Hand-over after the hospital laboratory visit

The customer needs a benchtop instrument that extracts nucleic acid from one to six patient samples at once. Staff load it, start it and walk away. We expect to sell 400 a year.

**Consumables, already fixed**
- Foil-sealed cartridge, one per sample, with a brim 16 mm wide. It has ten wells of 12 x 8.4 mm on a 9 mm pitch, then two places to be heated, 96 and 109 mm behind the first well. The first of these takes a 2 ml tube.
- Filter tips 105 mm long with a stem of about 5 mm. Seating six takes up to 200 N in all.
- 1.5 and 2 ml tubes, 10.8 mm in diameter.
- Reagents with magnetic particles. A full load weighs up to 0.5 kg.

**It must**
- move 50 to 1,000 microlitres per sample, with no shared liquid path
- open the foil, fit the tips and drop them without hands
- bring the heated places to 75 °C within 15 minutes
- catch drips under tubes and wells
- disinfect its chamber with UV between runs
- run without a computer, from a protocol card of PC Card size (85.6 x 54 x 3.3 mm), with two DE-9 serial ports

**Room**
- At most 360 mm wide, 600 mm deep with everything shut, and 620 mm high. At most 35 kg.
- Loaded from the front. The open access door must not stand out over the bench.

**Safety and supply**
- No motion and no UV with the door open, even if one door switch has failed. The door takes a 100 N pull or push.
- If the mains fails, nothing drops and the samples can be taken out.
- 100 to 240 V by a C14 inlet, 200 W, IEC 61010-1.
- Indoor laboratory, salty spills, wiped with water-based disinfectant.

---

**Six lanes, and what has to reach them**

The cartridge sets the layout. Its brim is 16 mm wide, so I put the lanes 20 mm apart. The grooves that hold the brims are 16.4 mm wide and leave 3.6 mm of metal between them. An 18 mm pitch would leave 1.6 mm.

Four tube rows, ten wells and two heated places make a line 210 mm long, and every place must come under the tips. Either the head travels over the consumables or they travel under the head. A travelling head would carry its lift with it, and its cables would have to follow two motions. I move the table instead. It is 234 mm long and travels 220 mm, so it needs 454 mm of depth, which 600 mm allows. It also brings the load forward to the door.

The electrics could lie under the table, but then mains would sit below liquid. The width allows a bay on the left, behind the keypad and card reader, with a steel partition between it and the wet chamber.

**Liquid and particles**

One pump feeding six tips would let a blocked lane disturb the others. Each lane gets its own 6 mm ground stainless plunger, with an FKM seal in a stainless barrel. The plunger's area is 28.3 mm², so 1,000 microlitres takes 35.4 mm of a 40 mm stroke. One plate and one Tr8 x 2 screw motor move all six. The liquid stays in the tip, so there are no hoses.

Particles can be held in the well or in the tip. Between the lanes there are 8 mm beside each well, but a magnet there would have to follow the sample from well to well. The tip takes its particles along, and its stem is free on all sides, so six neodymium blocks on a steel bar advance 35 mm and stop 0.4 mm from the stems.

Piercing and tip removal share the plunger motor. Below zero volume the plate has 12 mm of overtravel, which pushes two sprung rods and a stripper plate with one spike per lane. Piercing comes first, while no tips are fitted. Recesses 4.5 mm deep over three of the tips delay their contact, so only three resist at a time. The drive is set for 150 N: 150 N x 2 mm / (2π x 0.36) = 0.13 N m, from a 0.42 N m motor. Two pins fixed above the cartridge rack hold it down as the spikes leave the foil.

**Pushing on tips that hang in front of the guides**

Seating six tips is the hardest load: 200 N, 88 mm ahead of the lift's shafts. Each shaft takes half the moment, 8.8 N m, on two ball bushes 36 mm apart. That is 244 N per bush against a rating of 410 N. The 12 mm shafts see at most 52 MPa.

A Tr10 x 4 screw at about 45% efficiency needs 200 N x 4 mm / (2π x 0.45) = 0.28 N m. The 0.55 N m motor is rated at 2 A and its driver gives 1.2 A, so about 0.33 N m is there at low speed. That margin is thin, but the head's weight helps. The tips seat 2.7 mm before the stroke ends.

The same screw must hold the head without power. The head weighs about 35 N. With friction as low as 0.1 it turns the screw back with 35 N x 4.5 mm x tan 2.15° = 6 N mm, against a motor detent of 22 N mm. I need no brake.

Under the table are two 12 mm profile rails with four carriages. The tip row lies 30 mm ahead of the front pair, which takes 200 x 150/120 = 250 N, or 125 N per carriage against 2.84 kN. A GT2 belt on a 20-tooth pulley drives the table. At 1.2 A its motor gives about 47 N, and I use 22 N. Bringing 2.9 kg to 100 mm/s in 0.1 s takes 3 N.

**Heat and drips**

The heating block is aluminium, about 0.42 kg after drilling, with a 60 W cartridge heater, a thermistor and a 121 °C thermal fuse. Phenolic spacers separate it from the table. From 20 to 75 °C it takes 0.42 x 896 x 55 / 60 = 345 s, plus under a minute for 1 ml in each of the twelve heated places. A stainless tray under the tube rows, wells and heating block is drawn in one piece, so its corners hold liquid. If it ended in front of the block, the tenth well would have less than 2 mm of it behind and the heated places would have no tray at all. It therefore runs on to 3.5 mm behind the block, and with the table at its rear stop it is still 5 mm from the rear panel. Two pins stop it in front, and the tube rack's legs keep it from sliding back. To empty it, staff take the racks out, and the controller parks the table 40 mm behind its loading place. The tray then lifts over its pins, comes forward from under the block and goes out over the apron.

**A door that stays inside the outline**

A door hinged at its top would stand some 237 mm out over the bench. Mine slides upward on an arc of 814 mm radius, just under the front cover. It is tinted acrylic. Two pins run in an acetal guide on the left, and a runner hooks into a second guide on the right, so a pull is taken on both sides. A spring carries the shut door's weight and about half of it when open; a ball catch holds it at both ends.

At the end of travel 100 N may land on one pin. Its bond in the 6 mm acrylic cheek then sees about 26 MPa at the edge.

Each of two reed switches has its own magnet. Either one alone cuts the lamp and all four motor drivers, and the controller starts nothing while they disagree. A solenoid bolt locks the door during a run. Its spring draws it back without power.

**Making 400 a year**

The frame, the racks and the head's large parts are aluminium, milled or laser-cut, with seats that belong together bored in one set-up. This needs no tooling beyond jigs. The side panels, roof, rear and brackets are laser-cut steel, bent where needed. The front is different: it curves, rolls into the roof and carries bosses and a keypad recess, so the column cover, hood and apron are moulded in flame-retardant ABS. All three have draft, and the column and hood leave their moulds square to the keypad. The card flap and its bezel are printed in PA12. Motors, rails, bushes, screws, supply, fan, lamp and display are bought.

**Cables, assembly and service**

The head's four cables hang in one loop of 34 mm radius that stays above the racks. The table's four cores roll in a channel with a radius of 27 mm. Both bundles are clipped at each end of their loop and enter the bay through grommets.

Uprights, supply and feet go on the base first, the only work from below. Then come rails, lower bridge, partition, table and belt. The head is built on the bench and lowered onto its shafts before the top bridge closes the frame. Lamp, boards, drip tray and apron follow, then racks, door and covers. For service the side panels slide off their base pins, and the left one bares the boards.

**Against the hand-over note**

- Six samples, separate liquid paths: met within a run, missed from one run to the next. Each lane has its own spike, barrel and tip. The spikes stay in the instrument, so they must be wiped between runs. They can prick the hand that does it, so the head must dip them in a bath of disinfectant set in the cartridge rack's place, with a separate cell for each spike. The cells' depth, and how they are filled and emptied, have to be worked out; how well that cleans, and what it leaves on them for the next run's reagents, are to be tested.
- 50 to 1,000 microlitres: range met, with 1,130 available. Accuracy at 50 is to be tested.
- Foil and tips without hands: provided for; piercing and stripping forces are to be tested.
- Seating at 200 N: shafts, bushes and rails carry it; the lift motor's margin is thin and is to be tested.
- 75 °C in 15 minutes: about 6.5 minutes before losses; to be tested.
- Drips under tubes and wells: met. The tray ends 8 mm behind the last heated place and, inside its rim, reaches 2 mm beyond the outer wells.
- UV disinfection: a 4 W lamp is fitted; dose and leakage are to be measured.
- Card and two serial ports: met in size, with a slot of 54.2 x 3.4 mm for the 54 x 3.3 mm card, and two DE-9 sockets at the rear. Running without a computer depends on the controller's software, which isn't shown here and is to be tested.
- Size: met, 320 wide, 517 deep over the shut card flap, 555 high, against 360, 600 and 620.
- Mass: met on an estimate of 30 kg against 35.
- Front loading, door clear of the bench: met. The door's arc of 814 mm stays inside the front's 820.
- One failed door switch: provided for in the circuit; to be tested.
- 100 N on the door: to be tested, above all the bonds and the cheek at its pins.
- Mains failure: provided for. The head holds and the door is free, but tips or spikes that stand in the wells or tubes would lock the samples in until power is back. So the lift screw has a 3 mm hexagon socket in its top, under a plugged 10 mm hole in the roof, and a key, not in the parts list yet, comes in the box. With the mains switched off it winds the head up in at most 40 turns. That takes 35 N x 4 mm / (2π x 0.45) = 50 N mm, and 22 N mm for the motor's detent, which is light work for a hand. The table is then pulled forward. A sample that is in the tips has to come off with them by hand, over a tube; that is to be tested.
- 200 W: the 24 V loads add up to about 173 W. With the supply's losses the mains draw comes close to 200 W; to be measured.
- 100 to 240 V by a C14 inlet: met; the supply and inlet are rated for it.
- IEC 61010-1: to be tested.
- Salty spills: missed as drawn. Salt attacks the bare aluminium and the steel rails and shafts, so they need anodising and stainless grades. Beside its foot flange the partition stands 3 mm off the base, where liquid can run to the power supply; that gap and the opening round the table motor must be sealed.

Some weak spots stay open. No axis has an encoder, so lost steps show only at the next homing. The controller must check the axes at their home sensors during a run, or the motors need encoders. There is no separate emergency stop, only the stop key, the door switches and the mains switch; the risk assessment must settle whether one has to be added. Alcohol can craze the acrylic door, so cleaning must stay water-based.

The bath and the changes against salty spills aren't in the model that follows yet, and they hold up the release. Next:

1. Try the bath on used spikes.
2. Free the samples by key.
3. Draw the seals at the partition, and specify the anodising and stainless grades.

design.py (build123d, millimetres) builds the pieces and their assembly, and ends with product, the parts list, where each made piece names the folder of its shop programs. Its other words: bodies: what moves as one, the first standing still; joins: how the copies of a body hold; joints: a tree, each at 0 in the pose drawn; stops: copies that meet at the end of a range; couples: gears, screws, belts and cables; followers: pushed along until they touch; springs: their two ends; cables: drawn only; order: each copy with the way it comes from, and how far; show: about six seconds of the product at work; pushed: stays until it is moved on; yearly: how many are made in a year; spec: the ratings, loads, sizes and flows of such a product; drives: what moves each axis; tools: tool points with their payload; unit: two parts of one bought reducer or screw. Part 1 of 5:

FILE: design.py
"""Six-channel benchtop nucleic acid extractor: table, head, plungers and magnet under moulded and folded covers."""

from functools import cache
from math import asin, atan2, cos, degrees, pi, radians, sin, sqrt, tan

from build123d import *


# ---- Outside: x to the right, y to the rear, z up
WIDTH, DEPTH = 320, 500
ARC_Y, ARC_Z = 820, 180  # common centre of the front, the side seam and the door's path
FRONT_R, SEAM_R, SEAM_GAP = 820, 682, 0.4
SKIRT_Z = 22  # lower edge of the covers
ROOF_Y, ROOF_Z, ROOF_FALL = 230, 525, 15.8
REAR_LEAN = 3.5
CREST_R, CHIN_R, EDGE_R = 42, 12, 1
CHIN_END = 22.5  # the column's chin curls under as far as this
WALL, SHEET, PLATE = 3.5, 1.5, 3  # mouldings, panels, motor brackets
BEND = 2 * SHEET  # a panel's outer bend radius
DRAFT = tan(radians(0.55))
PULL = 17  # column and hood leave their moulds square to the keypad
APRON_PULL = -0.7
COLUMN_W, RETURN = 135.5, 10
COLUMN_FULL, HOOD_FULL, APRON_FULL = 200, 160, 150  # depth along the pull at which each side reaches the full width
HOOD_FRONT_Z, HOOD_SEAM_Z = 337, 286
APRON_Z, APRON_RISE, LEDGE_Y, LEDGE_X, APRON_FLANGE_Y = 110.5, 1.8, 29, 305.5, 45
APRON_BOSS_X, APRON_BOSS_Z, APRON_BOSS_Y, APRON_BRACKET_W = (152, 300), (50, 95), 26, 20
BUMPER, BUMPER_AT = (6, 1.5), (153.5, 15)
RECESS_W, RECESS_Y, RECESS_LEAN = 110, 26, 2
VENT_W = 4
UPPER_VENTS = 22, ((243, 496), (210.5, 425.5)), ((449, 437.5), (453, 366.5))  # count, first slot, last slot
LOWER_VENTS = 32, ((172, 130), (181.5, 52)), ((465, 130), (472, 52))
SIDE_SCREW = (140, 300)
FOOT_D, FOOT_NECK = 28, (18, 2.5)
FEET = [(WIDTH / 2 + side * half, y) for side in (-1, 1) for half, y in ((144, 60), (140, 468))]

# ---- Keypad, on the panel: x, up from the keypad's middle, and depth behind it
PAD_X, PAD_W, PAD_H, PAD_R, PAD_SINK, FILM_T, FILM_GLUE = 68, 91, 169, 9, 0.5, 0.3, 0.05
KEY, KEY_R, KEY_RISE, KEY_PITCH, KEY_TOP = 12.5, 3, 0.6, 14.8, -8.3
KEY_GAP = 0.2
KEY_HOLLOW, KEY_WEB, STEM_D, STEM_GAP, INLAY_T, INLAY_LAP = 12, 1.15, 5, 0.2, 1, 2.5  # key mat and window lie under the film
KEY_GRID = [(PAD_X + (i - 1.5) * KEY_PITCH, KEY_TOP - j * KEY_PITCH) for j in range(5) for i in range(4)]
START_KEY = (PAD_X - KEY_PITCH, KEY_TOP - 4 * KEY_PITCH)  # twice as wide as the others
SMALL_KEYS = KEY_GRID[:16] + KEY_GRID[18:]
KEYS, KEY_SIZES = SMALL_KEYS + [START_KEY], ((SMALL_KEYS, KEY), ([START_KEY], KEY + KEY_PITCH))
WINDOW_UP, WINDOW_W, WINDOW_H, WINDOW_R = 32, 80, 38, 4
LAMPS, LAMP_HOLE = [(PAD_X - 27.5, 74), (PAD_X + 27.5, 74)], 3.4
PANEL_BOARD_DEPTH, BOARD_T, SWITCH_H = 16, 1.6, 9.5
KEY_BOARD, KEY_BOARD_UP = (90, 82), -41
KEY_BOARD_HOLES = [(x, y) for x in (-38, 38) for y in (-34, 34)]
DISPLAY, DISPLAY_HOLES = (100, 62), [(x, y) for x in (-46.5, 46.5) for y in (-27.5, 27.5)]
BOSS_D, BOSS_PILOT, BOSS_BORE = 6.4, 2.4, 9.5  # for 2.9 tapping screws
COLUMN_BOSSES = [(116, 100, 24), (116, -262, 60)]
HOOD_BOSSES = [(149.5, 131, 32), (289.5, 131, 32)]
EAR_W, EAR_END = 14, 6
RIB_T, RIB_DEEP, RIB_UP, RIB_PIN_R, RIB_PINS = 2.4, 22, (-80, 55), 803, (12.5, 19)  # the hood's left return
TAB_T, TAB_L, HOOD_TABS, HOOD_TAB_L = 1.7, 14, (120, -60), 21

# ---- Card slot
CARD_X, CARD_Z, CARD_OUT = 32, 165.5, -9
CARD = (85.6, 54, 3.3)  # PC Card, type I
FLAP_W, FLAP_H, FLAP_PROUD, FLAP_WALL, FLAP_BACK, FLAP_OPEN = 17, 110, 17, 2, -2, 92
FLAP_PIN, FLAP_PIN_L, LUG = (FLAP_BACK - 3, CARD_Z + FLAP_H / 2 - 4.5), 14, (6, 4.8)
DIMPLE, DIMPLE_Z, SCOOP, SCOOP_Z = (10, 0.6), CARD_Z + 45, (42, 6, 1), CARD_Z - 14
FLAP_MAGNET, FLAP_MAGNET_Z = (6, 3), CARD_Z - 46
EJECT_H, EJECT_OUT, EJECT_STROKE, SOCKET_MOUTH = 5, -7, 6, 26  # the socket's button, under the card
CARD_BRACKET_X, CARD_BOARD_X = 10.6, 22.6
CARD_BOARD, CARD_BOARD_Y = (96, 80), 72
CARD_BOARD_HOLES = [(x, y) for x in (-42, 42) for y in (-35, 35)]

# ---- Door: angles about the arc's centre, with the door shut
DOOR_R, DOOR_T, DOOR_LEFT, DOOR_RIGHT, DOOR_CORNER = 814, 4, 139.5, 313, 3
DOOR_FOOT, DOOR_HEAD, WING_R, WING_FOOT, WING_HEAD = -4.8, 11.9, 684, -5.35, 9.9
DOOR_TRAVEL, DOOR_AJAR = 12.6, 0.85
GRIP_W, GRIP_H, GRIP_AT, GRIP_DEEP, GRIP_WALL, GRIP_LIP = 110, 28, -2.9, 16, 2, 1
SILL_W = 17
GUIDE_T, GUIDE_R, TRACK_R, TRACK_W, TRACK_DEEP = 10, (767, 797), 790, 5.2, 6.5
CHEEK_R, CHEEK_PLAY, DOOR_CHEEK_T, STRIKE_T, STRIKE_W, DETENT_D = 769, 0.7, 6, 0.8, 16, 2.5
DOOR_PINS, FITTING_R = (-3, 9), 777
GUIDE_SCREWS, CATCH_AT, REED_AT = (-3, 5, 21.5), 10, -0.6
KEEPER_R, KEEPER_W, KEEPER_LIP, KEEPER_PLAY, KEEPER_CORNER, KEEPER_SCREWS, KEEPER_LEAD = (753, 765, 784), 24, 4, 0.15, 3.5, 7, 1.2
SECOND_REED, REED_D, REED_L = (803, 2.5), 6, 22  # on a radius of its own, so that neither magnet passes the other's switch
LOCK_AT, BOLT_D, BOLT_STROKE, LOCK_NOSE, LOCK_BODY = DOOR_HEAD + 0.25, 5, 6, (8, 10), (19, 32)
WING_GUIDE_T, WING_GUIDE_R, WING_SCREW_R, WING_SCREWS = 11, (668, 690, 702), 675.5, (-3.5, 9, 21)
WING_PLAY, WING_GAP, WING_SPAN = 0.3, 1, (-5.2, WING_HEAD + DOOR_TRAVEL + 0.2)
RUNNER_R, RUNNER_W, RUNNER_T, RUNNER_SPAN = 695, 5, 2.5, (-5, 9.8)
SPRING_X, SPRING_ON_DOOR, SPRING_ON_FRAME = 165, (797, -1), (118, 516)

# ---- Frame
BASE_Z, BASE_T, BASE_INSET, BASE_Y = 24, 6, 5, (32, 494)
FLOOR = BASE_Z + BASE_T
LANE_X, LANE_PITCH = 228, 20
LANES = [(i - 2.5) * LANE_PITCH for i in range(6)]
TIP_Y, SCREW_BACK = 260, 88  # the line of the tips; the Z screw and shafts behind it
Z_Y = TIP_Y + SCREW_BACK
UPRIGHT_T, UPRIGHT_W, UPRIGHT_X = 10, 80, (141, 309.5)
CHAMBER = (UPRIGHT_X[0] + UPRIGHT_T / 2, UPRIGHT_X[1] - UPRIGHT_T / 2)
PARTITION_X = UPRIGHT_X[0] - UPRIGHT_T / 2 - SHEET
PARTITION_FACE = PARTITION_X + SHEET
LINER_X = CHAMBER[1] - SHEET
LOW_BRIDGE_Z, LOW_BRIDGE_T, LOW_BRIDGE_W = 164, 12, 32
BRIDGE_Z, BRIDGE_T, BRIDGE_W = 426, 16, 40
BRIDGE_TOP = BRIDGE_Z + BRIDGE_T
FOOT_SPAN, LOW_SPAN, TOP_SPAN, WALL_SPAN, WALL_Z = 28, 9.5, 13, 31, (110, 230, 400)  # screws either side of an upright's middle
LINER_SCREW_Z = (130, 250)
DOWEL, DOWEL_BORE, PIN_D, PIN_BORE, PIN_SLIP, FLAG_D = 4, 3.98, 3, 2.98, 3.02, 2
TOP_BEARING, FOOT_BEARING = (8, 22, 7), (6, 19, 6)  # 608 and 626
FOOT_SEAT, SEAT_SHIM = 18.98, 0.2
CEILING_Z, CEILING_Y, CEILING_SCREWS = 338, (80, 197), (95, 187)
UV_Y, UV_Z, UV_L, UV_D, UV_PIN_L = 137, 320, 135.9, 16, 7.1  # T5 tube with G5 caps, IEC 60081
HOLDER_T, HOLDER_GAP, HOLDER_POCKET = 11, 137, 7.5
UV_X = (PARTITION_FACE + LINER_X) / 2

# ---- Table, with places along it counted from tube row 1
ROW_Y, TABLE_TRAVEL = 46, 220
RAIL_X, RAIL_L, RAIL_MID, RAIL_PITCH, RAIL_W, RAIL_H, CARRIAGE_W, CARRIAGE_L = 45, 380, 260, 25, 12, 13, 27, 34.7  # 12 mm miniature guides
CARRIAGES = (44, 164)
TABLE_Z, TABLE_T, TABLE_HALF, TABLE_ENDS = FLOOR + RAIL_H, 6, 67, (-14, 220)
CHEEK_T, CHEEK_H, CHEEK_ENDS, CHEEK_SCREWS, CHEEK_DOWELS = 6, 101, (-10, TABLE_ENDS[1]), (4, 104, 204), (20, 188)
CHEEK_X = TABLE_HALF - CHEEK_T / 2
RACK_T, RACK_HALF = 6, TABLE_HALF + 1
DECK = TABLE_T + CHEEK_H + RACK_T
ROWS, TUBE_HOLE, TUBE_L, TUBE_RACK, TUBE_RACK_PINS = (0, 14, 28, 42), 11.2, 42, (-9, 50), (35, 7)  # for 1.5 and 2 ml tubes of 10.8
WELLS, HOT_WELLS = [101 + 9 * i for i in range(10)], (197, 210)
WELL, HOT_WELL_D, WELL_DEEP, BRIM_W, BRIM_T, BRIM_END = (12, 8.4), 10.4, 32, 16, 0.8, 7  # the cartridge: 1.6 ml a well
CARTRIDGE_RACK, FINGER_END, CARTRIDGE_RACK_PINS, GROOVE_H, LIP_T = (91.5, 217), 194, (150, 110), 1, 1
LUG_FRONT, LUG_X, FINGER_NOTCH, NIB = 53, (60, 72), ((53, 89), 26, 8), (0.5, 2, 4)  # the cartridge rack's handles, the room under them, and the click of each lane: height, crown, root
RACK_FEET, RACK_FOOT, RACK_FOOT_BORE = [(x, y) for x in (-40, 40) for y in (112, 182)], (5, 45), (4.98, 5)  # the loaded racks stand on a bench by these
RACK_LEGS, RACK_LEG, RACK_KNOBS, RACK_KNOB = [(x, y) for x in (-40, 40) for y in (-2, 45)], (6, 99.5), [(x, -4) for x in (-63, 63)], (7, 11, 21, 28)
LEG_THREAD = 3, 8
HOLD_DOWN_L, HOLD_DOWN_Z = 28, TABLE_Z + DECK + GROOVE_H + LIP_T + 0.5 + DOWEL / 2  # two pins over the cartridge rack, in line with the spikes
BLOCK_HALF, BLOCK_H, BLOCK_W, BLOCK_AT, BLOCK_SCREWS = 58, 52, 32, 204, 11.5
HEATER_UP, PROBE_UP, PROBE_SPAN = 7, 13, 4
BLOCK_Z = DECK - RACK_T - 0.5 - BLOCK_H
TRAY_T, TRAY_HALF, TRAY_ENDS, TRAY_RIM, TRAY_CORNER, TRAY_BEND = 0.8, 59, (-8, 223.5), 12, 12, 4  # it ends behind the heating block
HANDLE_W, HANDLE_H = 12, 38
BELT_PITCH, BELT_W, BELT_BACK, BELT_LAND, BELT_TOOTH = 2, 6, 0.38, 0.25, 0.7  # GT2
Y_TEETH, Y_CENTRES, IDLER_Y, Y_BELT_X = 20, 330, 100, 152
Y_MOTOR_Y = IDLER_Y + Y_CENTRES
Y_AXIS_Z = TABLE_Z + TABLE_T + Y_TEETH / pi + BELT_BACK
PULLEY_MID = 11.5  # from a pulley's hub end to the middle of its teeth
CLAMP_AT, CLAMP_L, CLAMP_SCREW_X, CLAMP_SCREWS = 104, 28, -70, 8
CLAMP_CHANNEL = (BELT_W + 0.2, BELT_BACK + BELT_LAND + BELT_TOOTH - 0.3)
Y_FLAG = (0, 120)
BUFFER_D, BUFFER_H = 10, 9

# ---- Head: x from the middle of the lanes, y from the tips' line, z from the nozzles' ends
NOZZLE_Z, LIFT = 315, 160  # the tips seat 2.7 before the stroke ends
HEAD_HALF, HEAD_LOW, HEAD_TOP, HEAD_PLATE_T, SYRINGE_HALF = 70, 22, 97, 8, 10
HEAD_DECK = HEAD_TOP + HEAD_PLATE_T
CARRIAGE_HALF, CARRIAGE_Y, CARRIAGE_LOW, SHAFT_X, SHAFT_D, SHAFT_SEAT = 68, (66, 106), 27, 52, 12, 7
BUSH_D, BUSH_L, BUSH_GAP, COLLAR_T = 21, 30, 6, 6  # LM12UU
Z_LEAD, Z_TEETH, Z_CENTRES, Z_NUT_CIRCLE = 4, 30, 130, 23
Z_PULLEY_Z = BRIDGE_TOP + 5
Z_FLAG_UP = 89
BARREL_D, BARREL_LOW, BARREL_BORE, BARREL_FLOOR, COLLAR_D, COLLAR_H = 10, 19, 6.5, 29, 12, 6
SEAL_LIPS, SEAL_D, SEAL_H, SEAL_SEAT, SEAL_LEAD, BARREL_PLAY, BARREL_THREAD = (5.6, 9.3), 9, 3, 2.8, (9.6, 0.8), 0.04, (6, 7.5)  # the head plate clamps each seal's outer leg by 0.2, so that it can't shuttle
ADAPTER_D, NOSE_D, NOSE_L, NOSE_LEAD, AIR_D, RING_AT = 8, 7.3, 8, (5, 2.5), 2.5, 4.5
PLUNGER_D, PLUNGER_END, PLUNGER_NECK, PLUNGER_HEAD = 6, 42, (3.5, 2.7), 2.5  # 1000 microlitres in 35.4 mm
NECK_CORD = 1.5  # an O-ring under the head, squeezed by 0.3, holds the plunger's shoulder against the retainer: no lost motion
STROKE, OVERTRAVEL, P_LEAD, P_BACK, P_ROD_X, P_ROD_D, P_NUT_CIRCLE = 40, 12, 2, 34, 45, 8, 16
P_PLATE_Z, P_PLATE_T, P_PLATE_WAIST, P_BUSH_L = 121, 10, 55, 25
P_PLATE_TOP = P_PLATE_Z + P_PLATE_T
VANE_X, VANE_Y, VANE_LOW, VANE_H, VANE_HOME, VANE_FOOT = (-64, -54, -36), 24, 4, 14.5, 1, 12  # its tip, and its foot's ends; it darkens the sensor from 1 above zero volume down to the stop
STRIP_T, STRIP_ROD_X, STRIP_ROD_D, STRIP_SEAT, STRIP_HEAD_H, SPRING_BORE = 10, 63, 8, 72, 13, 11
STRIP_STEP, LATE_LANES = (11, 4.5), (1, 3, 4)  # a recess over three of the tips, so that three are stripped at a time
STRIP_Z, STRIP_ROD_TOP, ROD_PLAY, ROD_THREADS = BARREL_LOW - STRIP_T, P_PLATE_Z - STRIP_HEAD_H, 0.06, ((5, 12), (3, 7))
SPIKE_BACK, SPIKE_D, SPIKE_L, SPIKE_POINT, SPIKE_THREAD, SPIKE_STUB, SPIKE_RELIEF = 59, 5, 62, (0.4, 8), 4, 8, (3, 1.2)  # pushed out, a spike is 11 through the foil while the magnets are 3 above the rack
TOMMY = (2, -6)
M_TRAVEL, M_LEAD, M_UP, M_ROD_X, M_ROD_D, M_ROD_SEAT, M_NUT_CIRCLE = 35, 4, 36, 40, 6, 7, 14
P_BUSH_D, M_BUSH_D, M_ROD_BORE = 12, 10, 5.97
MAGNET, MAGNET_LOW = (16, 10, 15), -50
SLIDER_T, SLIDER_HALF, SLIDER_H, BAR_T, BAR_LEG_X, BAR_SCREWS = 14, 48, 22, 4, 21, 6
SLIDER_Y = CARRIAGE_Y[0] - SLIDER_T  # its front face, withdrawn
M_STOP_X, M_FLAG_X, M_SENSOR_UP = -30.5, 36, 56
SENSOR_HOLES = (-9.5, 9.5)
TIP_L = 105

# ---- Electrics
SUPPLY, SUPPLY_AT = (115, 215, 30), (70, 277.5)
SUPPLY_HOLES = [(x, y) for x in (-25, 25) for y in (-75, 75)]
STANDOFF_L, CLINCH_D = 10, 4.2  # the hole of a self-clinching nut or standoff M3
DRIVER_BOARD, DRIVER_AT = (170, 110), (300, 215)
CONTROL_BOARD, CONTROL_AT = (130, 100), (240, 400)
BALLAST_AT, BALLAST_HOLES = (130, 250), (-42, 42)
GROMMETS = [(441, 330), (402, 100), (UV_Y, 300)]  # to the head, the table and the lamp
GROMMET_HOLE, GROMMET_BORE, GROMMET_D, GROMMET_BARB, GROMMET_LIP = 20, 15, 25, 22, 2
SMALL_CLIP, LARGE_CLIP, CLIP_T, CLIP_POST, CLIP_SPACER = 4, 8, 1.2, (7.1, 14), 3  # P-clips for M4, which squeeze bundles of 4.1 and 8.4; a self-clinching standoff M4
LOOP_X, HEAD_CLIP_UP, LOOP_CLIP_Z = PARTITION_X + CLIP_POST[1] + CLIP_T + LARGE_CLIP / 2, 55, 298  # the head's hanging loop
CHEEK_CLIP, TABLE_CLIP = (126, 92), (368, 81)  # the table's rolling loop: on the table, and on the upright
SHELF_Y, SHELF_Z, SHELF_W, SHELF_LIP = (125, 300), 80, 23.5, 10
SHELF_HOLES = [(y, SHELF_Z + 10) for y in (SHELF_Y[0] + 25, SHELF_Y[1] - 25)]
GUARD_X, GUARD_Y, GUARD_TOP = 8, (320, 470), 145
DRIVER_PLUGS = {"table": (-60, 43), "lift": (-25, 43), "plungers": (10, 43), "magnet": (45, 43), "bus": (73, 0),
                "supply": (-62, -44), "heater": (-38, -44), "fan": (-10, -44), "lock": (11, -44), "lamp": (25, -44), "door A": (50, -44), "door B": (64, -44)}
CONTROL_PLUGS = {"lift": (-48, -41), "plungers": (-35, -41), "magnet": (-22, -41), "table": (-9, -41), "probe": (3, -41), "bus": (33, -41), "keys": (56, -16), "card": (56, 18),
                 "computer": (-44, 41), "reader": (-27, 41), "power": (-5, 41), "message": (8, 41), "display": (35, 41)}
KEY_PLUG, CARD_PLUG, CARD_PINS_AT, POLE_PITCH = (0, -35), (41, 0), 6, 5.08
EARTH_AT, EARTH_STUD = (50, 440), (100, 100)  # on the base, and on the rear panel
FAN_AT, FAN_PITCH = (68, 290), 71.5  # on the rear panel: x, and up from its foot
INLET_AT, SERIAL_AT = (60, 85), [(60, 165), (60, 190)]  # IEC 60320 C14; DE-9
DE9_SHELL, DE9_CUTOUT, DE9_PITCH, DE9_HOLE = (20.3, 10.7), (21.8, 11.8), 25, 3.1  # IEC 60807-3 size 1, over the sharp corners: the rear shell is 19.3 wide, the cut-out 20.8
UNC4, UNC4_PITCH, SCREWLOCK = 2.85, 0.635, (4.75, 5, 6.5)  # 4-40 UNC; across the flats, hexagon's height, stud

# ---- ISO metric screws
PITCH = {3: 0.5, 4: 0.7, 5: 0.8, 6: 1, 8: 1.25}
CLEAR = {3: 3.4, 4: 4.5, 5: 5.5}
CAP_HEAD = {3: 5.5, 4: 7, 5: 8.5}
COUNTERBORE = {3: 6.5, 4: 8, 5: 10}
SUNK_D = {3: 6.72, 5: 11.2}

UP, DOWN, LEFT, RIGHT, FRONT, REAR = (0, 0, 1), (0, 0, -1), (-1, 0, 0), (1, 0, 0), (0, -1, 0), (0, 1, 0)
STAND = (Align.CENTER, Align.CENTER, Align.MIN)


def on_arc(radius, angle):
    """y and z of a point about the front's centre."""
    return ARC_Y - radius * cos(radians(angle)), ARC_Z + radius * sin(radians(angle))


def arc_y(radius, z):
    return ARC_Y - sqrt(radius**2 - (z - ARC_Z) ** 2)


def roof_z(y, inset=0):
    return ROOF_Z - (y - ROOF_Y) * tan(radians(ROOF_FALL)) - inset / cos(radians(ROOF_FALL))


def rear_y(z, inset=0):
    return DEPTH - (z - SKIRT_Z) * tan(radians(REAR_LEAN)) - inset / cos(radians(REAR_LEAN))


def rear_corner(below, before):
    """Where a line below the roof meets a line before the rear wall."""
    fall, lean = tan(radians(ROOF_FALL)), tan(radians(REAR_LEAN))
    y = rear_y(roof_z(0, below), before) / (1 - fall * lean)
    return y, roof_z(y, below)


def arc_plane(radius, angle, x=0):
    """The plane that touches an arc of the front, with z pointing out of the instrument."""
    return Plane((x, *on_arc(radius, angle)), x_dir=RIGHT, z_dir=(0, -cos(radians(angle)), sin(radians(angle))))


PANEL = arc_plane(FRONT_R, PULL)
APRON_PANEL = arc_plane(FRONT_R, APRON_PULL)
ROOF = Plane((0, ROOF_Y, ROOF_Z), x_dir=RIGHT, z_dir=(0, sin(radians(ROOF_FALL)), cos(radians(ROOF_FALL))))
BACK = Plane((0, DEPTH, SKIRT_Z), x_dir=RIGHT, z_dir=(0, -cos(radians(REAR_LEAN)), -sin(radians(REAR_LEAN))))  # z points inward
HEAD = Plane.XY.shift_origin((LANE_X, TIP_Y, 0)).offset(NOZZLE_Z)
TABLE = Plane.XY.shift_origin((LANE_X, ROW_Y, 0)).offset(TABLE_Z)
ROOF_L = (rear_corner(0, 0)[0] - ROOF_Y) / cos(radians(ROOF_FALL))
BACK_L = (rear_corner(0, 0)[1] - SKIRT_Z) / cos(radians(REAR_LEAN))
CHEEK_FACE = PARTITION_FACE + GUIDE_T + CHEEK_PLAY + STRIKE_T
CHEEK_BACK, WING_FACE = CHEEK_FACE + DOOR_CHEEK_T, DOOR_RIGHT - DOOR_T
KEEPERS = [arc_plane(0, a) for a in (CATCH_AT, DOOR_PINS[0])]  # z counts the radius
REEDS = [on_arc(FITTING_R, REED_AT), on_arc(*SECOND_REED)]
REED_END = PARTITION_FACE + GUIDE_T - 0.5


def at(plane, x, y, z=0):
    return tuple(plane.from_local_coords((x, y, z)))


def on_panel(up, depth):
    """y and z of a point given from the keypad's middle."""
    return at(PANEL, 0, up, -depth)[1:]


def face_depth(up, inset=0):
    """How far the curved front lies behind the keypad's plane."""
    return FRONT_R - sqrt((FRONT_R - inset) ** 2 - up**2)


def toward(point, way, side=None):
    """A place whose z points along way."""
    return Plane(point, x_dir=side, z_dir=way).location


def driven(point, way):
    """The place of a screw that bears at point and runs along way."""
    return toward(point, -Vector(way))


def ring_of(d, count=4, start=45):
    return [(d / 2 * cos(radians(start + k * 360 / count)), d / 2 * sin(radians(start + k * 360 / count))) for k in range(count)]


def square_of(side):
    return [(x * side / 2, y * side / 2) for x in (-1, 1) for y in (-1, 1)]


def clip_reach(d):
    """From a P-clip's cable to its screw."""
    return d / 2 + 8


def corner_holes(size, inset=5):
    return [(x * (size[0] / 2 - inset), y * (size[1] / 2 - inset)) for x in (-1, 1) for y in (-1, 1)]


# ---- Where the screws stand
RAIL_HOLES = [(LANE_X + side * RAIL_X, RAIL_MID + RAIL_PITCH * k) for side in (-1, 1) for k in (-6, -4, -1, 1, 3, 5, 7)]
BUFFERS = [(LANE_X + RAIL_X + 11.5, ROW_Y + CARRIAGES[0] - (CARRIAGE_L + BUFFER_D) / 2), (LANE_X + RAIL_X + 11.5, ROW_Y + CARRIAGES[1] + TABLE_TRAVEL + (CARRIAGE_L + BUFFER_D) / 2)]
Y_SENSOR = (LANE_X + Y_FLAG[0], ROW_Y + Y_FLAG[1])
Y_SENSOR_HOLES = [(Y_SENSOR[0] + x, Y_SENSOR[1]) for x in SENSOR_HOLES]
BRACKET_FOOT, BRACKET_SPAN = 22, 13
Y_BRACKET_HOLES = [(PARTITION_FACE + BRACKET_FOOT, y + side * BRACKET_SPAN) for y in (IDLER_Y, Y_MOTOR_Y) for side in (-1, 1)]
UPRIGHT_HOLES = [(x, Z_Y + side * FOOT_SPAN) for x in UPRIGHT_X for side in (-1, 1)]
PARTITION_FEET = [(PARTITION_FACE + 9, y) for y in (140, 215, 290)]
LINER_FEET = [(CHAMBER[1] + 6.5, y) for y in (170, 285)]
CARD_FEET = [(CARD_BRACKET_X + 32, y) for y in (88, 140)]
SIDE_PINS, SIDE_SLIDE = [(x, y) for x in (12, WIDTH - 12) for y in (200, 420)], 6
RAIL_PINS = [(LANE_X + RAIL_X + (RAIL_W + PIN_D) / 2, RAIL_MID + side * 150) for side in (-1, 1)]  # the right rail lies against them
CARRIAGE_PINS = [(RAIL_X + (CARRIAGE_W + PIN_D) / 2, y) for y in CARRIAGES]  # and these against its carriages
CHEEK_PINS = [(side * CHEEK_X, y) for side in (-1, 1) for y in CHEEK_DOWELS]
TRAY_PINS = [(x, TRAY_ENDS[0] - PIN_D / 2 - 0.6) for x in (-40, 40)]  # the tube rack's legs keep the tray from sliding back
RACK_PINS = [(side * CHEEK_X, y) for side, count in ((-1, 1), (1, 2)) for pins in (TUBE_RACK_PINS, CARTRIDGE_RACK_PINS) for y in pins[:count]]
SYRINGE_PINS, HEAD_CARRIAGE_PINS = [(x, 0) for x in (-20, 20)], [(x, 86) for x in (-28, 28)]
GUARD_FEET = [(GUARD_X + 12, y) for y in (405, 445)]
APRON_FEET, APRON_BOSSES = [(x, 46) for x in APRON_BOSS_X], [(x, APRON_BOSS_Y, z) for x in APRON_BOSS_X for z in APRON_BOSS_Z]
REAR_FEET = [(x, 441) for x in (70, 250)]
SUPPLY_FEET = [(SUPPLY_AT[0] + x, SUPPLY_AT[1] + y) for x, y in SUPPLY_HOLES]
WALL_HOLES = [(Z_Y + side * WALL_SPAN, z) for side in (-1, 1) for z in WALL_Z]
LINER_HOLES, HOLD_DOWN = [(Z_Y - WALL_SPAN, z) for z in LINER_SCREW_Z], (TIP_Y + SPIKE_BACK, HOLD_DOWN_Z)
ROOF_HOLES = [(x, y) for x in (16, WIDTH - 16) for y in (35, 215)]
ROOF_REAR_HOLES = [(x, ROOF_L - 15) for x in (100, 220)]
HAND_KEY, PORT_D, PORT = (3, 4), 10, (LANE_X, (Z_Y - ROOF_Y) / cos(radians(ROOF_FALL)))  # the lift screw's socket, across and deep, and the roof's hole above it
BACK_HOLES = [(x, y) for x in (14, WIDTH - 14) for y in (45, 395)]
DRIVER_HOLES, CONTROL_HOLES = corner_holes(DRIVER_BOARD) + [(0, side * (DRIVER_BOARD[1] / 2 - 5)) for side in (-1, 1)], corner_holes(CONTROL_BOARD)
BOARD_POSTS = [(y + dy, z + dz) for (y, z), points in ((DRIVER_AT, DRIVER_HOLES), (CONTROL_AT, CONTROL_HOLES)) for dy, dz in points]
CARD_POSTS = [(CARD_BOARD_Y + y, CARD_Z + z) for y, z in CARD_BOARD_HOLES]
PANEL_POSTS = [(PAD_X + x, KEY_BOARD_UP + y) for x, y in KEY_BOARD_HOLES] + [(PAD_X + x, WINDOW_UP + y) for x, y in DISPLAY_HOLES]
CARRIAGE_HOLES = [(side * RAIL_X + x, y + dy) for side in (-1, 1) for y in CARRIAGES for x in (-10, 10) for dy in (-7.5, 7.5)]
CHEEK_HOLES = [(side * CHEEK_X, y) for side in (-1, 1) for y in CHEEK_SCREWS]
CLAMP_HOLES = [(CLAMP_SCREW_X, CLAMP_AT + side * CLAMP_SCREWS) for side in (-1, 1)]
Z_PLATE_HOLES = [(x, y) for x in (-70, -17, 17) for y in (-13, 13)]
SYRINGE_HOLES = [(x, 0) for x in (-40, 0, 40)]
HEAD_PLATE_HOLES = [(x, y) for x in (-28, 28) for y in (73, 99)]
P_BRACKET_HOLES = [(10 - HEAD_HALF, P_BACK + y) for y in (9, 19)]
RETAINER_HOLES = [(x, 0) for x in (-40, 0, 40)]
VANE_HOLES = [(sum(VANE_X[1:]) / 2 + side * 4.5, VANE_Y - 9) for side in (-1, 1)]
BAR_HOLES = [(side * BAR_LEG_X, M_UP + z) for side in (-1, 1) for z in (-BAR_SCREWS, BAR_SCREWS)]
INLET_HOLES, SOCKET_HOLES = [(INLET_AT[0] + x, INLET_AT[1]) for x in (-20, 20)], [(x + dx, y) for x, y in SERIAL_AT for dx in (-DE9_PITCH / 2, DE9_PITCH / 2)]
GUIDE_HOLES, WING_HOLES = [on_arc(FITTING_R, a) for a in GUIDE_SCREWS], [on_arc(WING_SCREW_R, a) for a in WING_SCREWS]
KEEPER_HOLES = [at(keeper, 0, side * KEEPER_SCREWS, sum(KEEPER_R[:2]) / 2)[1:] for keeper in KEEPERS for side in (-1, 1)]
RIB_HOLES, TAB_HOLE = [on_arc(RIB_PIN_R, a) for a in RIB_PINS], on_arc(WING_SCREW_R, PULL + degrees(asin(HOOD_TABS[1] / WING_SCREW_R)))
BALLAST_FEET, CEILING_HOLES = [(BALLAST_AT[0] + y, BALLAST_AT[1]) for y in BALLAST_HOLES], [(y, CEILING_Z + 14) for y in CEILING_SCREWS]
LOOP_POST = (GROMMETS[0][0] + clip_reach(LARGE_CLIP), LOOP_CLIP_Z)
UV_HOLDERS = [UV_X + side * (HOLDER_GAP + HOLDER_T) / 2 for side in (-1, 1)]


# ---- Features that many pieces share; each works on the part that is being built
def block(x, y, z, mode=Mode.ADD):
    with Locations((sum(x) / 2, sum(y) / 2, sum(z) / 2)):
        Box(abs(x[1] - x[0]), abs(y[1] - y[0]), abs(z[1] - z[0]), mode=mode)


def bore(points, way, d, depth):
    with Locations(*[toward(p, way) for p in points]):
        Cylinder(d / 2, depth, align=STAND, mode=Mode.SUBTRACT)


def tap(points, way, size, depth):
    """A blind thread, drilled three pitches deeper."""
    bore(points, way, size, depth)
    bore(points, way, size - PITCH[size], depth + 3 * PITCH[size])


def counterbore(points, way, size, depth, sunk):
    bore(points, way, CLEAR[size], depth)
    bore(points, way, COUNTERBORE[size], sunk)


def countersink(points, way, depth, d=CLEAR[3], size=3):
    """For ISO 10642."""
    bore(points, way, d, depth)
    with Locations(*[toward(p, way) for p in points]):
        Cone(SUNK_D[size] / 2, d / 2, (SUNK_D[size] - d) / 2, align=STAND, mode=Mode.SUBTRACT)


def pin_seats(pins):
    """For each pair of pins a hole that places the piece, and a slot that only aligns it."""
    for first, second in zip(pins[::2], pins[1::2]):
        holes([first], PIN_SLIP)
        with Locations(second):
            SlotCenterToCenter(1, PIN_SLIP, rotation=degrees(atan2(second[1] - first[1], second[0] - first[0])), mode=Mode.SUBTRACT)


def holes(points, d):
    with Locations(*points):
        Circle(d / 2, mode=Mode.SUBTRACT)


def level(points, z):
    return [(x, y, z) for x, y in points]


def beside(points, x):
    return [(x, y, z) for y, z in points]


def flange(start, end, out, up, leg, t=SHEET, angle=90):
    """A bend of inner radius t and its leg, on a sheet's edge; start and end lie on the face that it turns toward."""
    run = Vector(end) - Vector(start)
    spot = lambda r, a: (r * sin(radians(a)), t - r * cos(radians(a)))
    tip = lambda r: (spot(r, angle)[0] + leg * cos(radians(angle)), spot(r, angle)[1] + leg * sin(radians(angle)))
    with BuildSketch(Plane(start, x_dir=out, z_dir=Vector(out).cross(Vector(up)))) as section:
        with BuildLine():
            ThreePointArc(spot(t, 0), spot(t, angle / 2), spot(t, angle))
            Polyline(spot(t, angle), tip(t), tip(2 * t), spot(2 * t, angle))
            ThreePointArc(spot(2 * t, angle), spot(2 * t, angle / 2), spot(2 * t, 0))
            Line(spot(2 * t, 0), spot(t, 0))
        make_face()
    extrude(section.sketch, amount=run.length, dir=run.normalized())


def turned(*outline):
    """Revolves an outline of (diameter, z) about z."""
    with BuildSketch(Plane.XZ) as section:
        Polygon(*[(d / 2, z) for d, z in outline], align=None)
    revolve(section.sketch, Axis.Z)


def sector(radii, inner_angles, outer_angles=None):
    """Draws a strip between two arcs of the front."""
    (r0, r1), (a0, a1), (b0, b1) = radii, inner_angles, outer_angles or inner_angles
    with BuildLine() as edge:
        ThreePointArc(on_arc(r0, a0), on_arc(r0, (a0 + a1) / 2), on_arc(r0, a1))
        Line(on_arc(r0, a1), on_arc(r1, b1))
        ThreePointArc(on_arc(r1, b1), on_arc(r1, (b0 + b1) / 2), on_arc(r1, b0))
        Line(on_arc(r1, b0), on_arc(r0, a0))
    make_face(edge.edges())


def drum(radius):
    """All that lies within an arc of the front."""
    return Solid.make_cylinder(radius, WIDTH + 400, Plane((-200, ARC_Y, ARC_Z), x_dir=REAR, z_dir=RIGHT))


# ---- Moulded covers
@cache
def skin(inset=0, open_below=False):
    """The side outline, drawn right across: front arc, crest, roof and chin."""
    with BuildPart() as prism:
        with BuildSketch(Plane.YZ) as outline:
            Polygon((-20, SKIRT_Z + inset), (400, SKIRT_Z + inset), (400, roof_z(400, inset)), (-20, roof_z(-20, inset)), align=None)
            with Locations((ARC_Y, ARC_Z)):
                Circle(FRONT_R - inset, mode=Mode.INTERSECT)
            fillet(outline.vertices().sort_by(Axis.Y)[-1], CREST_R - inset)
            fillet(outline.vertices().sort_by(Axis.X)[0], CHIN_R - inset)
            if open_below:
                Polygon((CHIN_END, -150), (400, -150), (400, 45), (CHIN_END, 45), align=None)
        extrude(amount=WIDTH + 200, both=True)
    return prism.part


def between(panel, left, right):
    """All between two drafted walls; each is its x at the panel and its change for each mm of depth."""
    with BuildPart() as wedge:
        with BuildSketch(Plane(panel.origin, x_dir=RIGHT, z_dir=panel.y_dir)):
            Polygon(*[(x + slope * s, s) for (x, slope), s in ((left, -60), (right, -60), (right, 320), (left, 320))], align=None)
        extrude(amount=600, both=True)
    return wedge.part


def boss(x, up, depth):
    """A screw boss behind the front, which ends at that depth."""
    end = Plane(at(PANEL, x, up, -depth), x_dir=RIGHT, z_dir=PANEL.z_dir)
    with BuildPart() as post:
        with BuildSketch(end):
            Circle(BOSS_D / 2)
        extrude(amount=40, taper=-0.7)
        add(skin(WALL - 1), mode=Mode.INTERSECT)
        with BuildSketch(end):
            Circle(BOSS_PILOT / 2)
        extrude(amount=BOSS_BORE, taper=0.55, mode=Mode.SUBTRACT)
    return post.part


def seam_tab(panel, x, up, long=TAB_L):
    # a tab that lies under the side panel's front edge
    with BuildPart() as tab:
        with BuildSketch(panel.offset(6 - face_depth(up, FRONT_R - SEAM_R))):
            with Locations((x, up)):
                Rectangle(TAB_T, 24)
        extrude(amount=-long, taper=0.6)
    return tab.part


def key_field(inset=0):
    """Draws the outline of the key mat."""
    with Locations((PAD_X, KEY_TOP - 2 * KEY_PITCH)):
        RectangleRounded(3 * KEY_PITCH + KEY + 2 * (INLAY_LAP - inset), 4 * KEY_PITCH + KEY + 2 * (INLAY_LAP - inset), KEY_R)


def key_spots(d):
    """Draws a round behind each key, drawn out behind the wide one."""
    with Locations(*SMALL_KEYS):
        Circle(d / 2)
    with Locations(START_KEY):
        SlotCenterToCenter(KEY_PITCH, d)


COLUMN_LEFT, HOOD_RIGHT, APRON_RIGHT = COLUMN_FULL * DRAFT, WIDTH - HOOD_FULL * DRAFT, WIDTH - APRON_FULL * DRAFT


@cache
def column_body():
    """The column's outside, with the keypad's recess and all that opens through the front."""
    with BuildPart() as body:
        add(skin())
        add(between(PANEL, (COLUMN_LEFT, -DRAFT), (COLUMN_W, DRAFT)), mode=Mode.INTERSECT)
        side = body.faces().filter_by(GeomType.PLANE).sort_by(Axis.X)[0]
        fillet([e for e in side.edges() if e.center().Y < 390 and e.center().Z > SKIRT_Z + 0.1], EDGE_R)
        add(drum(SEAM_R + SEAM_GAP), mode=Mode.SUBTRACT)
        with BuildPart(mode=Mode.SUBTRACT):
            with BuildSketch(PANEL.offset(-8)):
                with Locations((PAD_X, 0)):
                    RectangleRounded(PAD_W + 0.2, PAD_H + 0.2, PAD_R)
            extrude(amount=10, taper=-1)
            add(drum(FRONT_R - PAD_SINK), mode=Mode.SUBTRACT)
        with BuildPart(mode=Mode.SUBTRACT):  # seats for the key mat and the window
            with BuildSketch(PANEL.offset(-8)):
                key_field(-0.1)
                with Locations((PAD_X, WINDOW_UP)):
                    RectangleRounded(WINDOW_W + 2 * INLAY_LAP + 0.2, WINDOW_H + 2 * INLAY_LAP + 0.2, WINDOW_R)
            extrude(amount=10, taper=-1)
            add(drum(FRONT_R - PAD_SINK - INLAY_T), mode=Mode.SUBTRACT)
        with BuildSketch(PANEL.offset(-8.5)):
            with Locations((PAD_X, WINDOW_UP)):
                RectangleRounded(WINDOW_W - 6, WINDOW_H - 6, 2)
            key_spots(KEY_HOLLOW)
            with Locations(*LAMPS):
                Circle(1.5)
        extrude(amount=10, taper=-0.6, mode=Mode.SUBTRACT)
        slot_up = PANEL.to_local_coords(Vector(0, 0, CARD_Z - EJECT_H)).Y
        with BuildSketch(PANEL.offset(-face_depth(slot_up) - 16)):
            with Locations((CARD_X, slot_up)):
                RectangleRounded(7, CARD[1] + 2 * EJECT_H + 2, 2)
        extrude(amount=32, taper=-0.6, mode=Mode.SUBTRACT)
    return body.part


def side_x(y, z):
    """x of the column's left face."""
    return COLUMN_LEFT + DRAFT * PANEL.to_local_coords(Vector(0, y, z)).Z


def make_column_cover(drilled=True):
    with BuildPart() as cover:
        add(column_body())
        with BuildPart(mode=Mode.SUBTRACT):
            add(skin(WALL, True))
            add(between(PANEL, (COLUMN_LEFT + WALL, -DRAFT), (COLUMN_W - WALL, DRAFT)), mode=Mode.INTERSECT)
        with BuildPart(mode=Mode.SUBTRACT):  # the right wall is only a return
            add(skin(RETURN, True))
            block((PAD_X, WIDTH), (0, DEPTH), (0, 600), Mode.INTERSECT)
        for x, up, depth in COLUMN_BOSSES + [(x, up, PANEL_BOARD_DEPTH) for x, up in PANEL_POSTS]:
            add(boss(x, up, depth))
        for up in (90, -230):
            add(seam_tab(PANEL, SHEET + 1.2, up))
        if drilled:
            countersink([(side_x(*SIDE_SCREW) - 0.05, *SIDE_SCREW)], RIGHT, WALL + 1)
    return cover.part


def below_hood():
    """All below the hood's sloping lower edge."""
    (y0, z0), (y1, z1) = (arc_y(FRONT_R, HOOD_FRONT_Z), HOOD_FRONT_Z), (arc_y(SEAM_R, HOOD_SEAM_Z), HOOD_SEAM_Z)
    edge = lambda y: (y, z0 + (z1 - z0) * (y - y0) / (y1 - y0))
    with BuildPart() as under:
        with BuildSketch(Plane.YZ):
            Polygon((-50, 0), (450, 0), edge(450), edge(-50), align=None)
        extrude(amount=WIDTH + 300, both=True)
    return under.part


@cache
def hood_body(left=COLUMN_W + SEAM_GAP):
    with BuildPart() as body:
        add(skin())
        add(between(PANEL, (left, DRAFT), (HOOD_RIGHT, DRAFT)), mode=Mode.INTERSECT)
        side = body.faces().filter_by(GeomType.PLANE).sort_by(Axis.X)[-1]
        fillet([e for e in side.edges() if e.center().Y < 390 and e.center().Z > SKIRT_Z + 0.1], EDGE_R)
        add(drum(SEAM_R + SEAM_GAP), mode=Mode.SUBTRACT)
        add(below_hood(), mode=Mode.SUBTRACT)
    return body.part


def make_hood(drilled=True):
    with BuildPart() as hood:
        add(hood_body())
        with BuildPart(mode=Mode.SUBTRACT):
            add(skin(WALL))
            add(between(PANEL, (0, 0), (HOOD_RIGHT - WALL, DRAFT)), mode=Mode.INTERSECT)
        with BuildPart():  # the left return lies beside the partition, whose two screws pin it
            with BuildSketch(PANEL):
                with Locations((PARTITION_FACE + 0.2 + RIB_T / 2, sum(RIB_UP) / 2)):
                    Rectangle(RIB_T, RIB_UP[1] - RIB_UP[0])
            extrude(amount=-RIB_DEEP - 8, taper=0.55)
            add(skin(WALL - 1), mode=Mode.INTERSECT)
            add(drum(FRONT_R - RIB_DEEP), mode=Mode.SUBTRACT)
            add(below_hood(), mode=Mode.SUBTRACT)
        for x, up, depth in HOOD_BOSSES:
            add(boss(x, up, depth))
        for up, long in zip(HOOD_TABS, (TAB_L, HOOD_TAB_L)):
            add(seam_tab(PANEL, WIDTH - SHEET - 1.15, up, long))
        if drilled:
            bore(beside(RIB_HOLES, PARTITION_FACE), RIGHT, CLEAR[3], RIB_T + 1)
            bore(beside([TAB_HOLE], WIDTH - SHEET), LEFT, CLEAR[4], TAB_T + 1)
    return hood.part


def apron_solid(inset, left):
    """The apron's outside, or with an inset the room in it; the recess leaves room for the hand under the door's grip."""
    top = lambda y: APRON_Z - inset + y * tan(radians(APRON_RISE))
    half = lambda y: RECESS_W / 2 + inset + (RECESS_Y - y) * tan(radians(1))
    with BuildPart() as solid:
        with BuildSketch(Plane.YZ) as outline:
            floor = BASE_Z if inset else SKIRT_Z
            Polygon((-20, floor), (300, floor), (300, top(300)), (-20, top(-20)), align=None)
            with Locations((ARC_Y, ARC_Z)):
                Circle(FRONT_R - inset, mode=Mode.INTERSECT)
            fillet(outline.vertices().group_by(Axis.Y)[0].sort_by(Axis.X)[0], CHIN_R - inset)
        extrude(amount=WIDTH + 50)
        add(between(APRON_PANEL, (left, DRAFT), (APRON_RIGHT - inset, DRAFT)), mode=Mode.INTERSECT)
        with BuildSketch(Plane.XY.offset(SKIRT_Z - 5)) as recess:
            Polygon(*[(LANE_X + side * half(y), y) for side, y in ((-1, -20), (1, -20), (1, RECESS_Y + inset), (-1, RECESS_Y + inset))], align=None)
            fillet(recess.vertices().group_by(Axis.Y)[-1], 2 + inset)
        extrude(amount=120, dir=(0, -sin(radians(RECESS_LEAN)), cos(radians(RECESS_LEAN))), mode=Mode.SUBTRACT)
    return solid.part


def apron_body(left=COLUMN_W + 1.3):
    with BuildPart() as body:
        add(apron_solid(0, left))
        top = body.faces().sort_by(Axis.Z)[-1]
        walls = [f for f in body.faces().filter_by(GeomType.PLANE) if abs(f.normal_at().X) > 0.99 and f.center().X > left + 5]
        front = [e for f in walls for e in f.edges() if e.geom_type != GeomType.LINE]
        fillet(front + [e for e in top.edges() if e.center().Y < 290 and e.center().X > left + 5], EDGE_R)
        add(drum(SEAM_R + SEAM_GAP), mode=Mode.SUBTRACT)
    return body.part


def make_apron():
    with BuildPart() as apron:
        add(apron_body())
        add(apron_solid(WALL, 100), mode=Mode.SUBTRACT)
        for z, y, x in ((APRON_Z - 10, LEDGE_Y, LEDGE_X), (SKIRT_Z - 10, APRON_FLANGE_Y, APRON_RIGHT - WALL + APRON_FLANGE_Y * DRAFT)):  # a ledge stays above, a flange below
            with BuildSketch(Plane.XY.offset(z)):
                Polygon((100, y), (x, y), (x + 200 * DRAFT, y + 200), (100, y + 200), align=None)
            extrude(amount=25, mode=Mode.SUBTRACT)
        add(seam_tab(APRON_PANEL, WIDTH - SHEET - 1.15, -95))
        with BuildPart():  # four bosses for the two brackets
            with BuildSketch(*[Plane(p, x_dir=RIGHT, z_dir=FRONT) for p in APRON_BOSSES]) as ends:
                Circle(BOSS_D / 2)
            extrude(amount=APRON_BOSS_Y, taper=-1.3)
            add(drum(FRONT_R - WALL + 1), mode=Mode.INTERSECT)
            with BuildSketch(*ends.workplanes):
                Circle(BOSS_PILOT / 2 + 0.05)
            extrude(amount=BOSS_BORE - 1, taper=1.25, mode=Mode.SUBTRACT)
    return apron.part


def make_apron_bracket():  # stands on z = 0, and bears under the apron's ledge
    y, half, top = APRON_BOSS_Y + PLATE, APRON_BRACKET_W / 2, APRON_Z - WALL + APRON_BOSS_Y * tan(radians(APRON_RISE)) - FLOOR - 0.1
    with BuildPart() as bracket:
        block((-half, half), (APRON_BOSS_Y, y), (2 * PLATE, top))
        flange((-half, y, 2 * PLATE), (half, y, 2 * PLATE), DOWN, REAR, 22, t=PLATE)
        bore([(0, y, z - FLOOR) for z in APRON_BOSS_Z], FRONT, CLEAR[3], PLATE)
        bore([(0, APRON_FEET[0][1], 0)], UP, CLEAR[5], PLATE)
    return bracket.part


# ---- Keypad, display window and card flap
KEYPAD_DRUM = Plane((-100, 0, -FRONT_R), x_dir=DOWN, z_dir=RIGHT)

def pad_drum(depth):
    """All that lies deeper than this behind the front."""
    return Solid.make_cylinder(FRONT_R - depth, 300, KEYPAD_DRUM)


def pillow(wide):
    with BuildPart() as key:
        with BuildSketch(Plane.XY.offset(-0.5)):
            RectangleRounded(wide, KEY, KEY_R)
        extrude(amount=0.5 + FILM_T + KEY_RISE)
        fillet(key.edges().group_by(Axis.Z)[-1], KEY_RISE)
    return key.part


def key_hollow(wide):
    with BuildPart() as hollow:
        with BuildSketch(Plane.XY.offset(-0.5)):
            if wide > KEY:
                SlotCenterToCenter(wide - KEY, KEY_HOLLOW)
            else:
                Circle(KEY_HOLLOW / 2)
        extrude(amount=0.5 + INLAY_T + FILM_GLUE + FILM_T + KEY_RISE - KEY_WEB)
        chamfer(hollow.edges().group_by(Axis.Z)[-1], KEY_RISE)
    return hollow.part


def pillowed(depth, shape):
    """All that lies deeper than this behind the front, with a raised shape for each key."""
    seat = lambda x, up: Pos(x, 0, -FRONT_R) * Rot(-degrees(asin(up / FRONT_R)), 0, 0) * Pos(0, 0, FRONT_R - depth)
    with BuildPart() as form:
        add(pad_drum(depth))
        for keys, wide in KEY_SIZES:
            with Locations(*[seat(*key) for key in keys]):
                add(shape(wide))
    return form.part


def film_outline(along=lambda up: up):
    """Seen from the front, or laid flat if along gives the length of the arc."""
    with BuildSketch() as outline:
        with Locations((PAD_X, 0)):
            RectangleRounded(PAD_W, 2 * along(PAD_H / 2), PAD_R)
        with Locations((PAD_X, along(WINDOW_UP))):
            RectangleRounded(WINDOW_W, WINDOW_H, WINDOW_R, mode=Mode.SUBTRACT)
        for keys, wide in KEY_SIZES:
            with Locations(*[(x, along(up)) for x, up in keys]):
                RectangleRounded(wide + 2 * KEY_GAP, KEY + 2 * KEY_GAP, KEY_R + KEY_GAP, mode=Mode.SUBTRACT)
        holes([(x, along(up)) for x, up in LAMPS], LAMP_HOLE)
    return outline.sketch


def make_keypad():
    """A polyester film, bonded all over to the cover, to the window's rim and to the mat round each key, which seals the panel."""
    with BuildPart() as film:
        extrude(film_outline(), amount=8, both=True)
        add(pad_drum(PAD_SINK - FILM_GLUE - FILM_T), mode=Mode.INTERSECT)
        add(pad_drum(PAD_SINK - FILM_GLUE), mode=Mode.SUBTRACT)
    return film.part


@cache
def behind_mat():
    """Each key is hollowed to a thin web, so that it switches after 0.55 mm, at about 2.6 N."""
    return pillowed(PAD_SINK + INLAY_T, key_hollow)


def make_key_mat():  # each key reaches its switch with a stem
    with BuildPart() as mat:
        with BuildSketch(Plane.XY.offset(2)):
            key_field()
        extrude(amount=-10)
        add(pillowed(PAD_SINK - FILM_GLUE, pillow), mode=Mode.INTERSECT)
        add(behind_mat(), mode=Mode.SUBTRACT)
        with BuildPart():
            with BuildSketch(Plane.XY.offset(SWITCH_H + STEM_GAP - PANEL_BOARD_DEPTH)):
                key_spots(STEM_D)
            extrude(amount=PANEL_BOARD_DEPTH)
            add(pad_drum(PAD_SINK), mode=Mode.INTERSECT)
    return mat.part


def make_display_window():
    """Its back lies on z = 0, curved like the front."""
    with BuildPart() as window:
        with BuildSketch():
            RectangleRounded(WINDOW_W + 2 * INLAY_LAP, WINDOW_H + 2 * INLAY_LAP, WINDOW_R)
        extrude(amount=3, both=True)
        with Locations((0, 0, PAD_SINK + INLAY_T)):
            add(pad_drum(PAD_SINK), mode=Mode.INTERSECT)
            add(pad_drum(PAD_SINK + INLAY_T), mode=Mode.SUBTRACT)
    return window.part


def flap_outline(inset):
    SlotOverall(FLAP_H - 2 * inset, FLAP_W - 2 * inset, rotation=90)


FLAP_FACE = Plane((CARD_X, 0, CARD_Z), x_dir=RIGHT, z_dir=FRONT)


def make_card_flap():
    (y, z), top, (wide, lug_d) = FLAP_PIN, CARD_Z + FLAP_H / 2, LUG
    with BuildPart() as flap:
        with BuildSketch(FLAP_FACE.offset(-FLAP_BACK)):
            flap_outline(0)
        extrude(amount=FLAP_PROUD + 2)
        add(drum(FRONT_R + FLAP_PROUD), mode=Mode.INTERSECT)
        fillet(flap.faces().sort_by(Axis.Y)[0].edges(), 1.5)
        with BuildSketch(FLAP_FACE):
            flap_outline(FLAP_WALL)
        extrude(amount=FLAP_PROUD - 4.5, mode=Mode.SUBTRACT)
        with Locations(toward((CARD_X, FLAP_BACK - 0.4, FLAP_MAGNET_Z), FRONT)):
            Cylinder(FLAP_MAGNET[0] / 2 + 1.5, FLAP_PROUD - 5, align=STAND)
        bore([(CARD_X, FLAP_BACK - 0.4, FLAP_MAGNET_Z)], FRONT, FLAP_MAGNET[0] + 0.3, FLAP_MAGNET[1])
        with BuildPart():  # the knuckles
            with BuildSketch(FLAP_FACE.offset(-FLAP_BACK)):
                flap_outline(FLAP_WALL / 2)
            extrude(amount=FLAP_PROUD - 5)
            block((0, WIDTH), (-FLAP_PROUD, 0), (z - lug_d, top), Mode.INTERSECT)
        with BuildPart(mode=Mode.SUBTRACT):  # the top's rear edge is rounded about the pin
            block((0, WIDTH), (y, 0), (z, top + 1))
            bore([(0, y, z)], RIGHT, 2 * (top - z), WIDTH)
        block((CARD_X - wide / 2 - 0.3, CARD_X + wide / 2 + 0.3), (y - lug_d / 2 - 0.4, 0), (z - 2 * lug_d, z + lug_d / 2 + 0.4), Mode.SUBTRACT)
        bore([(0, y, z)], RIGHT, 2.4, WIDTH)
        (d, deep), (long, round_d, sunk) = DIMPLE, SCOOP
        radius = (d * d / 4 + deep * deep) / (2 * deep)
        with Locations(arc_plane(FRONT_R + FLAP_PROUD + radius - deep, degrees(asin((DIMPLE_Z - ARC_Z) / (FRONT_R + FLAP_PROUD))), CARD_X).origin):
            Sphere(radius, mode=Mode.SUBTRACT)
        with BuildPart(mode=Mode.SUBTRACT) as scoops:  # for finger and thumb
            with Locations(*[(CARD_X + side * (FLAP_W / 2 + round_d / 2 - sunk), y - 0.5, SCOOP_Z) for side in (-1, 1)]):
                Cylinder(round_d / 2, long)
            fillet(scoops.edges().filter_by(GeomType.CIRCLE), round_d / 2 - 0.2)
    return flap.part


def make_card_bezel():
    (y, z), (wide, lug_d) = FLAP_PIN, LUG
    swing, across = z + y - FLAP_BACK - 0.4, (CARD_X - wide / 2, CARD_X + wide / 2)  # the open flap's back lies just above this height
    with BuildPart() as bezel:
        with BuildSketch(FLAP_FACE.offset(-FLAP_BACK - 0.1)):
            flap_outline(0)
        extrude(amount=-6)
        block((0, WIDTH), (-5, 10), (swing, z + 10), Mode.SUBTRACT)
        block(across, (y - lug_d / 2, 1), (swing - lug_d, swing))
        block(across, (y - lug_d / 2, y + lug_d / 2), (swing, z))
        with Locations(toward((CARD_X, y, z), RIGHT)):
            Cylinder(lug_d / 2, wide)
        add(drum(FRONT_R), mode=Mode.SUBTRACT)
        bore([(0, y, z)], RIGHT, 2.2, WIDTH)
        bore([(CARD_X, FLAP_BACK, FLAP_MAGNET_Z)], REAR, FLAP_MAGNET[0] + 0.3, 6)
        with BuildSketch(FLAP_FACE):
            with Locations((0, -EJECT_H / 2 - 0.25)):
                Rectangle(CARD[2] + 1, CARD[1] + EJECT_H + 1.5)
        extrude(amount=8, both=True, mode=Mode.SUBTRACT)
    return bezel.part


# ---- Door, drawn shut
def grip_outline(grow):
    with BuildSketch() as outline:
        Rectangle(GRIP_W + 2 * grow, GRIP_H + 2 * grow)
        fillet(outline.vertices().group_by(Axis.Y)[-1], 12 + grow)
        fillet(outline.vertices().group_by(Axis.Y)[0], 4 + grow)
    return outline.sketch


GRIP = arc_plane(DOOR_R, GRIP_AT, LANE_X)


def make_door_pane():
    with BuildPart() as pane:
        with BuildSketch(Plane.YZ.offset(DOOR_LEFT)):
            sector((DOOR_R - DOOR_T, DOOR_R), (DOOR_FOOT, DOOR_HEAD))
        extrude(amount=WING_FACE - DOOR_LEFT)
        extrude(GRIP * grip_outline(GRIP_WALL + 0.05), amount=10, both=True, mode=Mode.SUBTRACT)
    return pane.part


def make_door_grip(lip=GRIP_LIP):
    with BuildPart() as grip:
        extrude(grip_outline(GRIP_WALL), amount=-GRIP_DEEP - GRIP_WALL)
        extrude(grip_outline(0), amount=-GRIP_DEEP, mode=Mode.SUBTRACT)
        if lip:
            fillet(grip.faces().sort_by(Axis.Z)[-1].inner_wires()[0].edges(), lip)
    return grip.part


def make_door_sill():  # shuts the lamp's light out of the apron's recess
    with BuildPart() as sill:
        block((CHEEK_BACK, WING_FACE), (0, DOOR_T), (-SILL_W, 0))
    return sill.part


def make_door_wing():
    with BuildPart() as wing:
        with BuildSketch(Plane.YZ.offset(WING_FACE)):
            sector((WING_R, DOOR_R), (WING_FOOT, WING_HEAD), (DOOR_FOOT, DOOR_HEAD))
        extrude(amount=DOOR_T)
        fillet(wing.faces().sort_by(Axis.X)[-1].edges().filter_by(GeomType.CIRCLE).sort_by(SortBy.RADIUS)[-1], DOOR_CORNER)
    return wing.part


def make_door_runner():  # hooks the wing into its guide
    with BuildPart() as runner:
        with BuildSketch(Plane.YZ.offset(WING_FACE - RUNNER_T)):
            sector((RUNNER_R - RUNNER_W / 2, RUNNER_R + RUNNER_W / 2), RUNNER_SPAN)
        extrude(amount=RUNNER_T)
    return runner.part


def make_door_cheek():
    with BuildPart() as cheek:
        with BuildSketch(Plane.YZ.offset(CHEEK_FACE)):
            sector((CHEEK_R, DOOR_R - DOOR_T), (DOOR_FOOT, DOOR_HEAD))
            holes([on_arc(TRACK_R, a) for a in DOOR_PINS], 5.05)
            holes(REEDS, 6.1)  # the switches' magnets
            holes([on_arc(*SPRING_ON_DOOR)], 3)
        extrude(amount=DOOR_CHEEK_T)
    return cheek.part
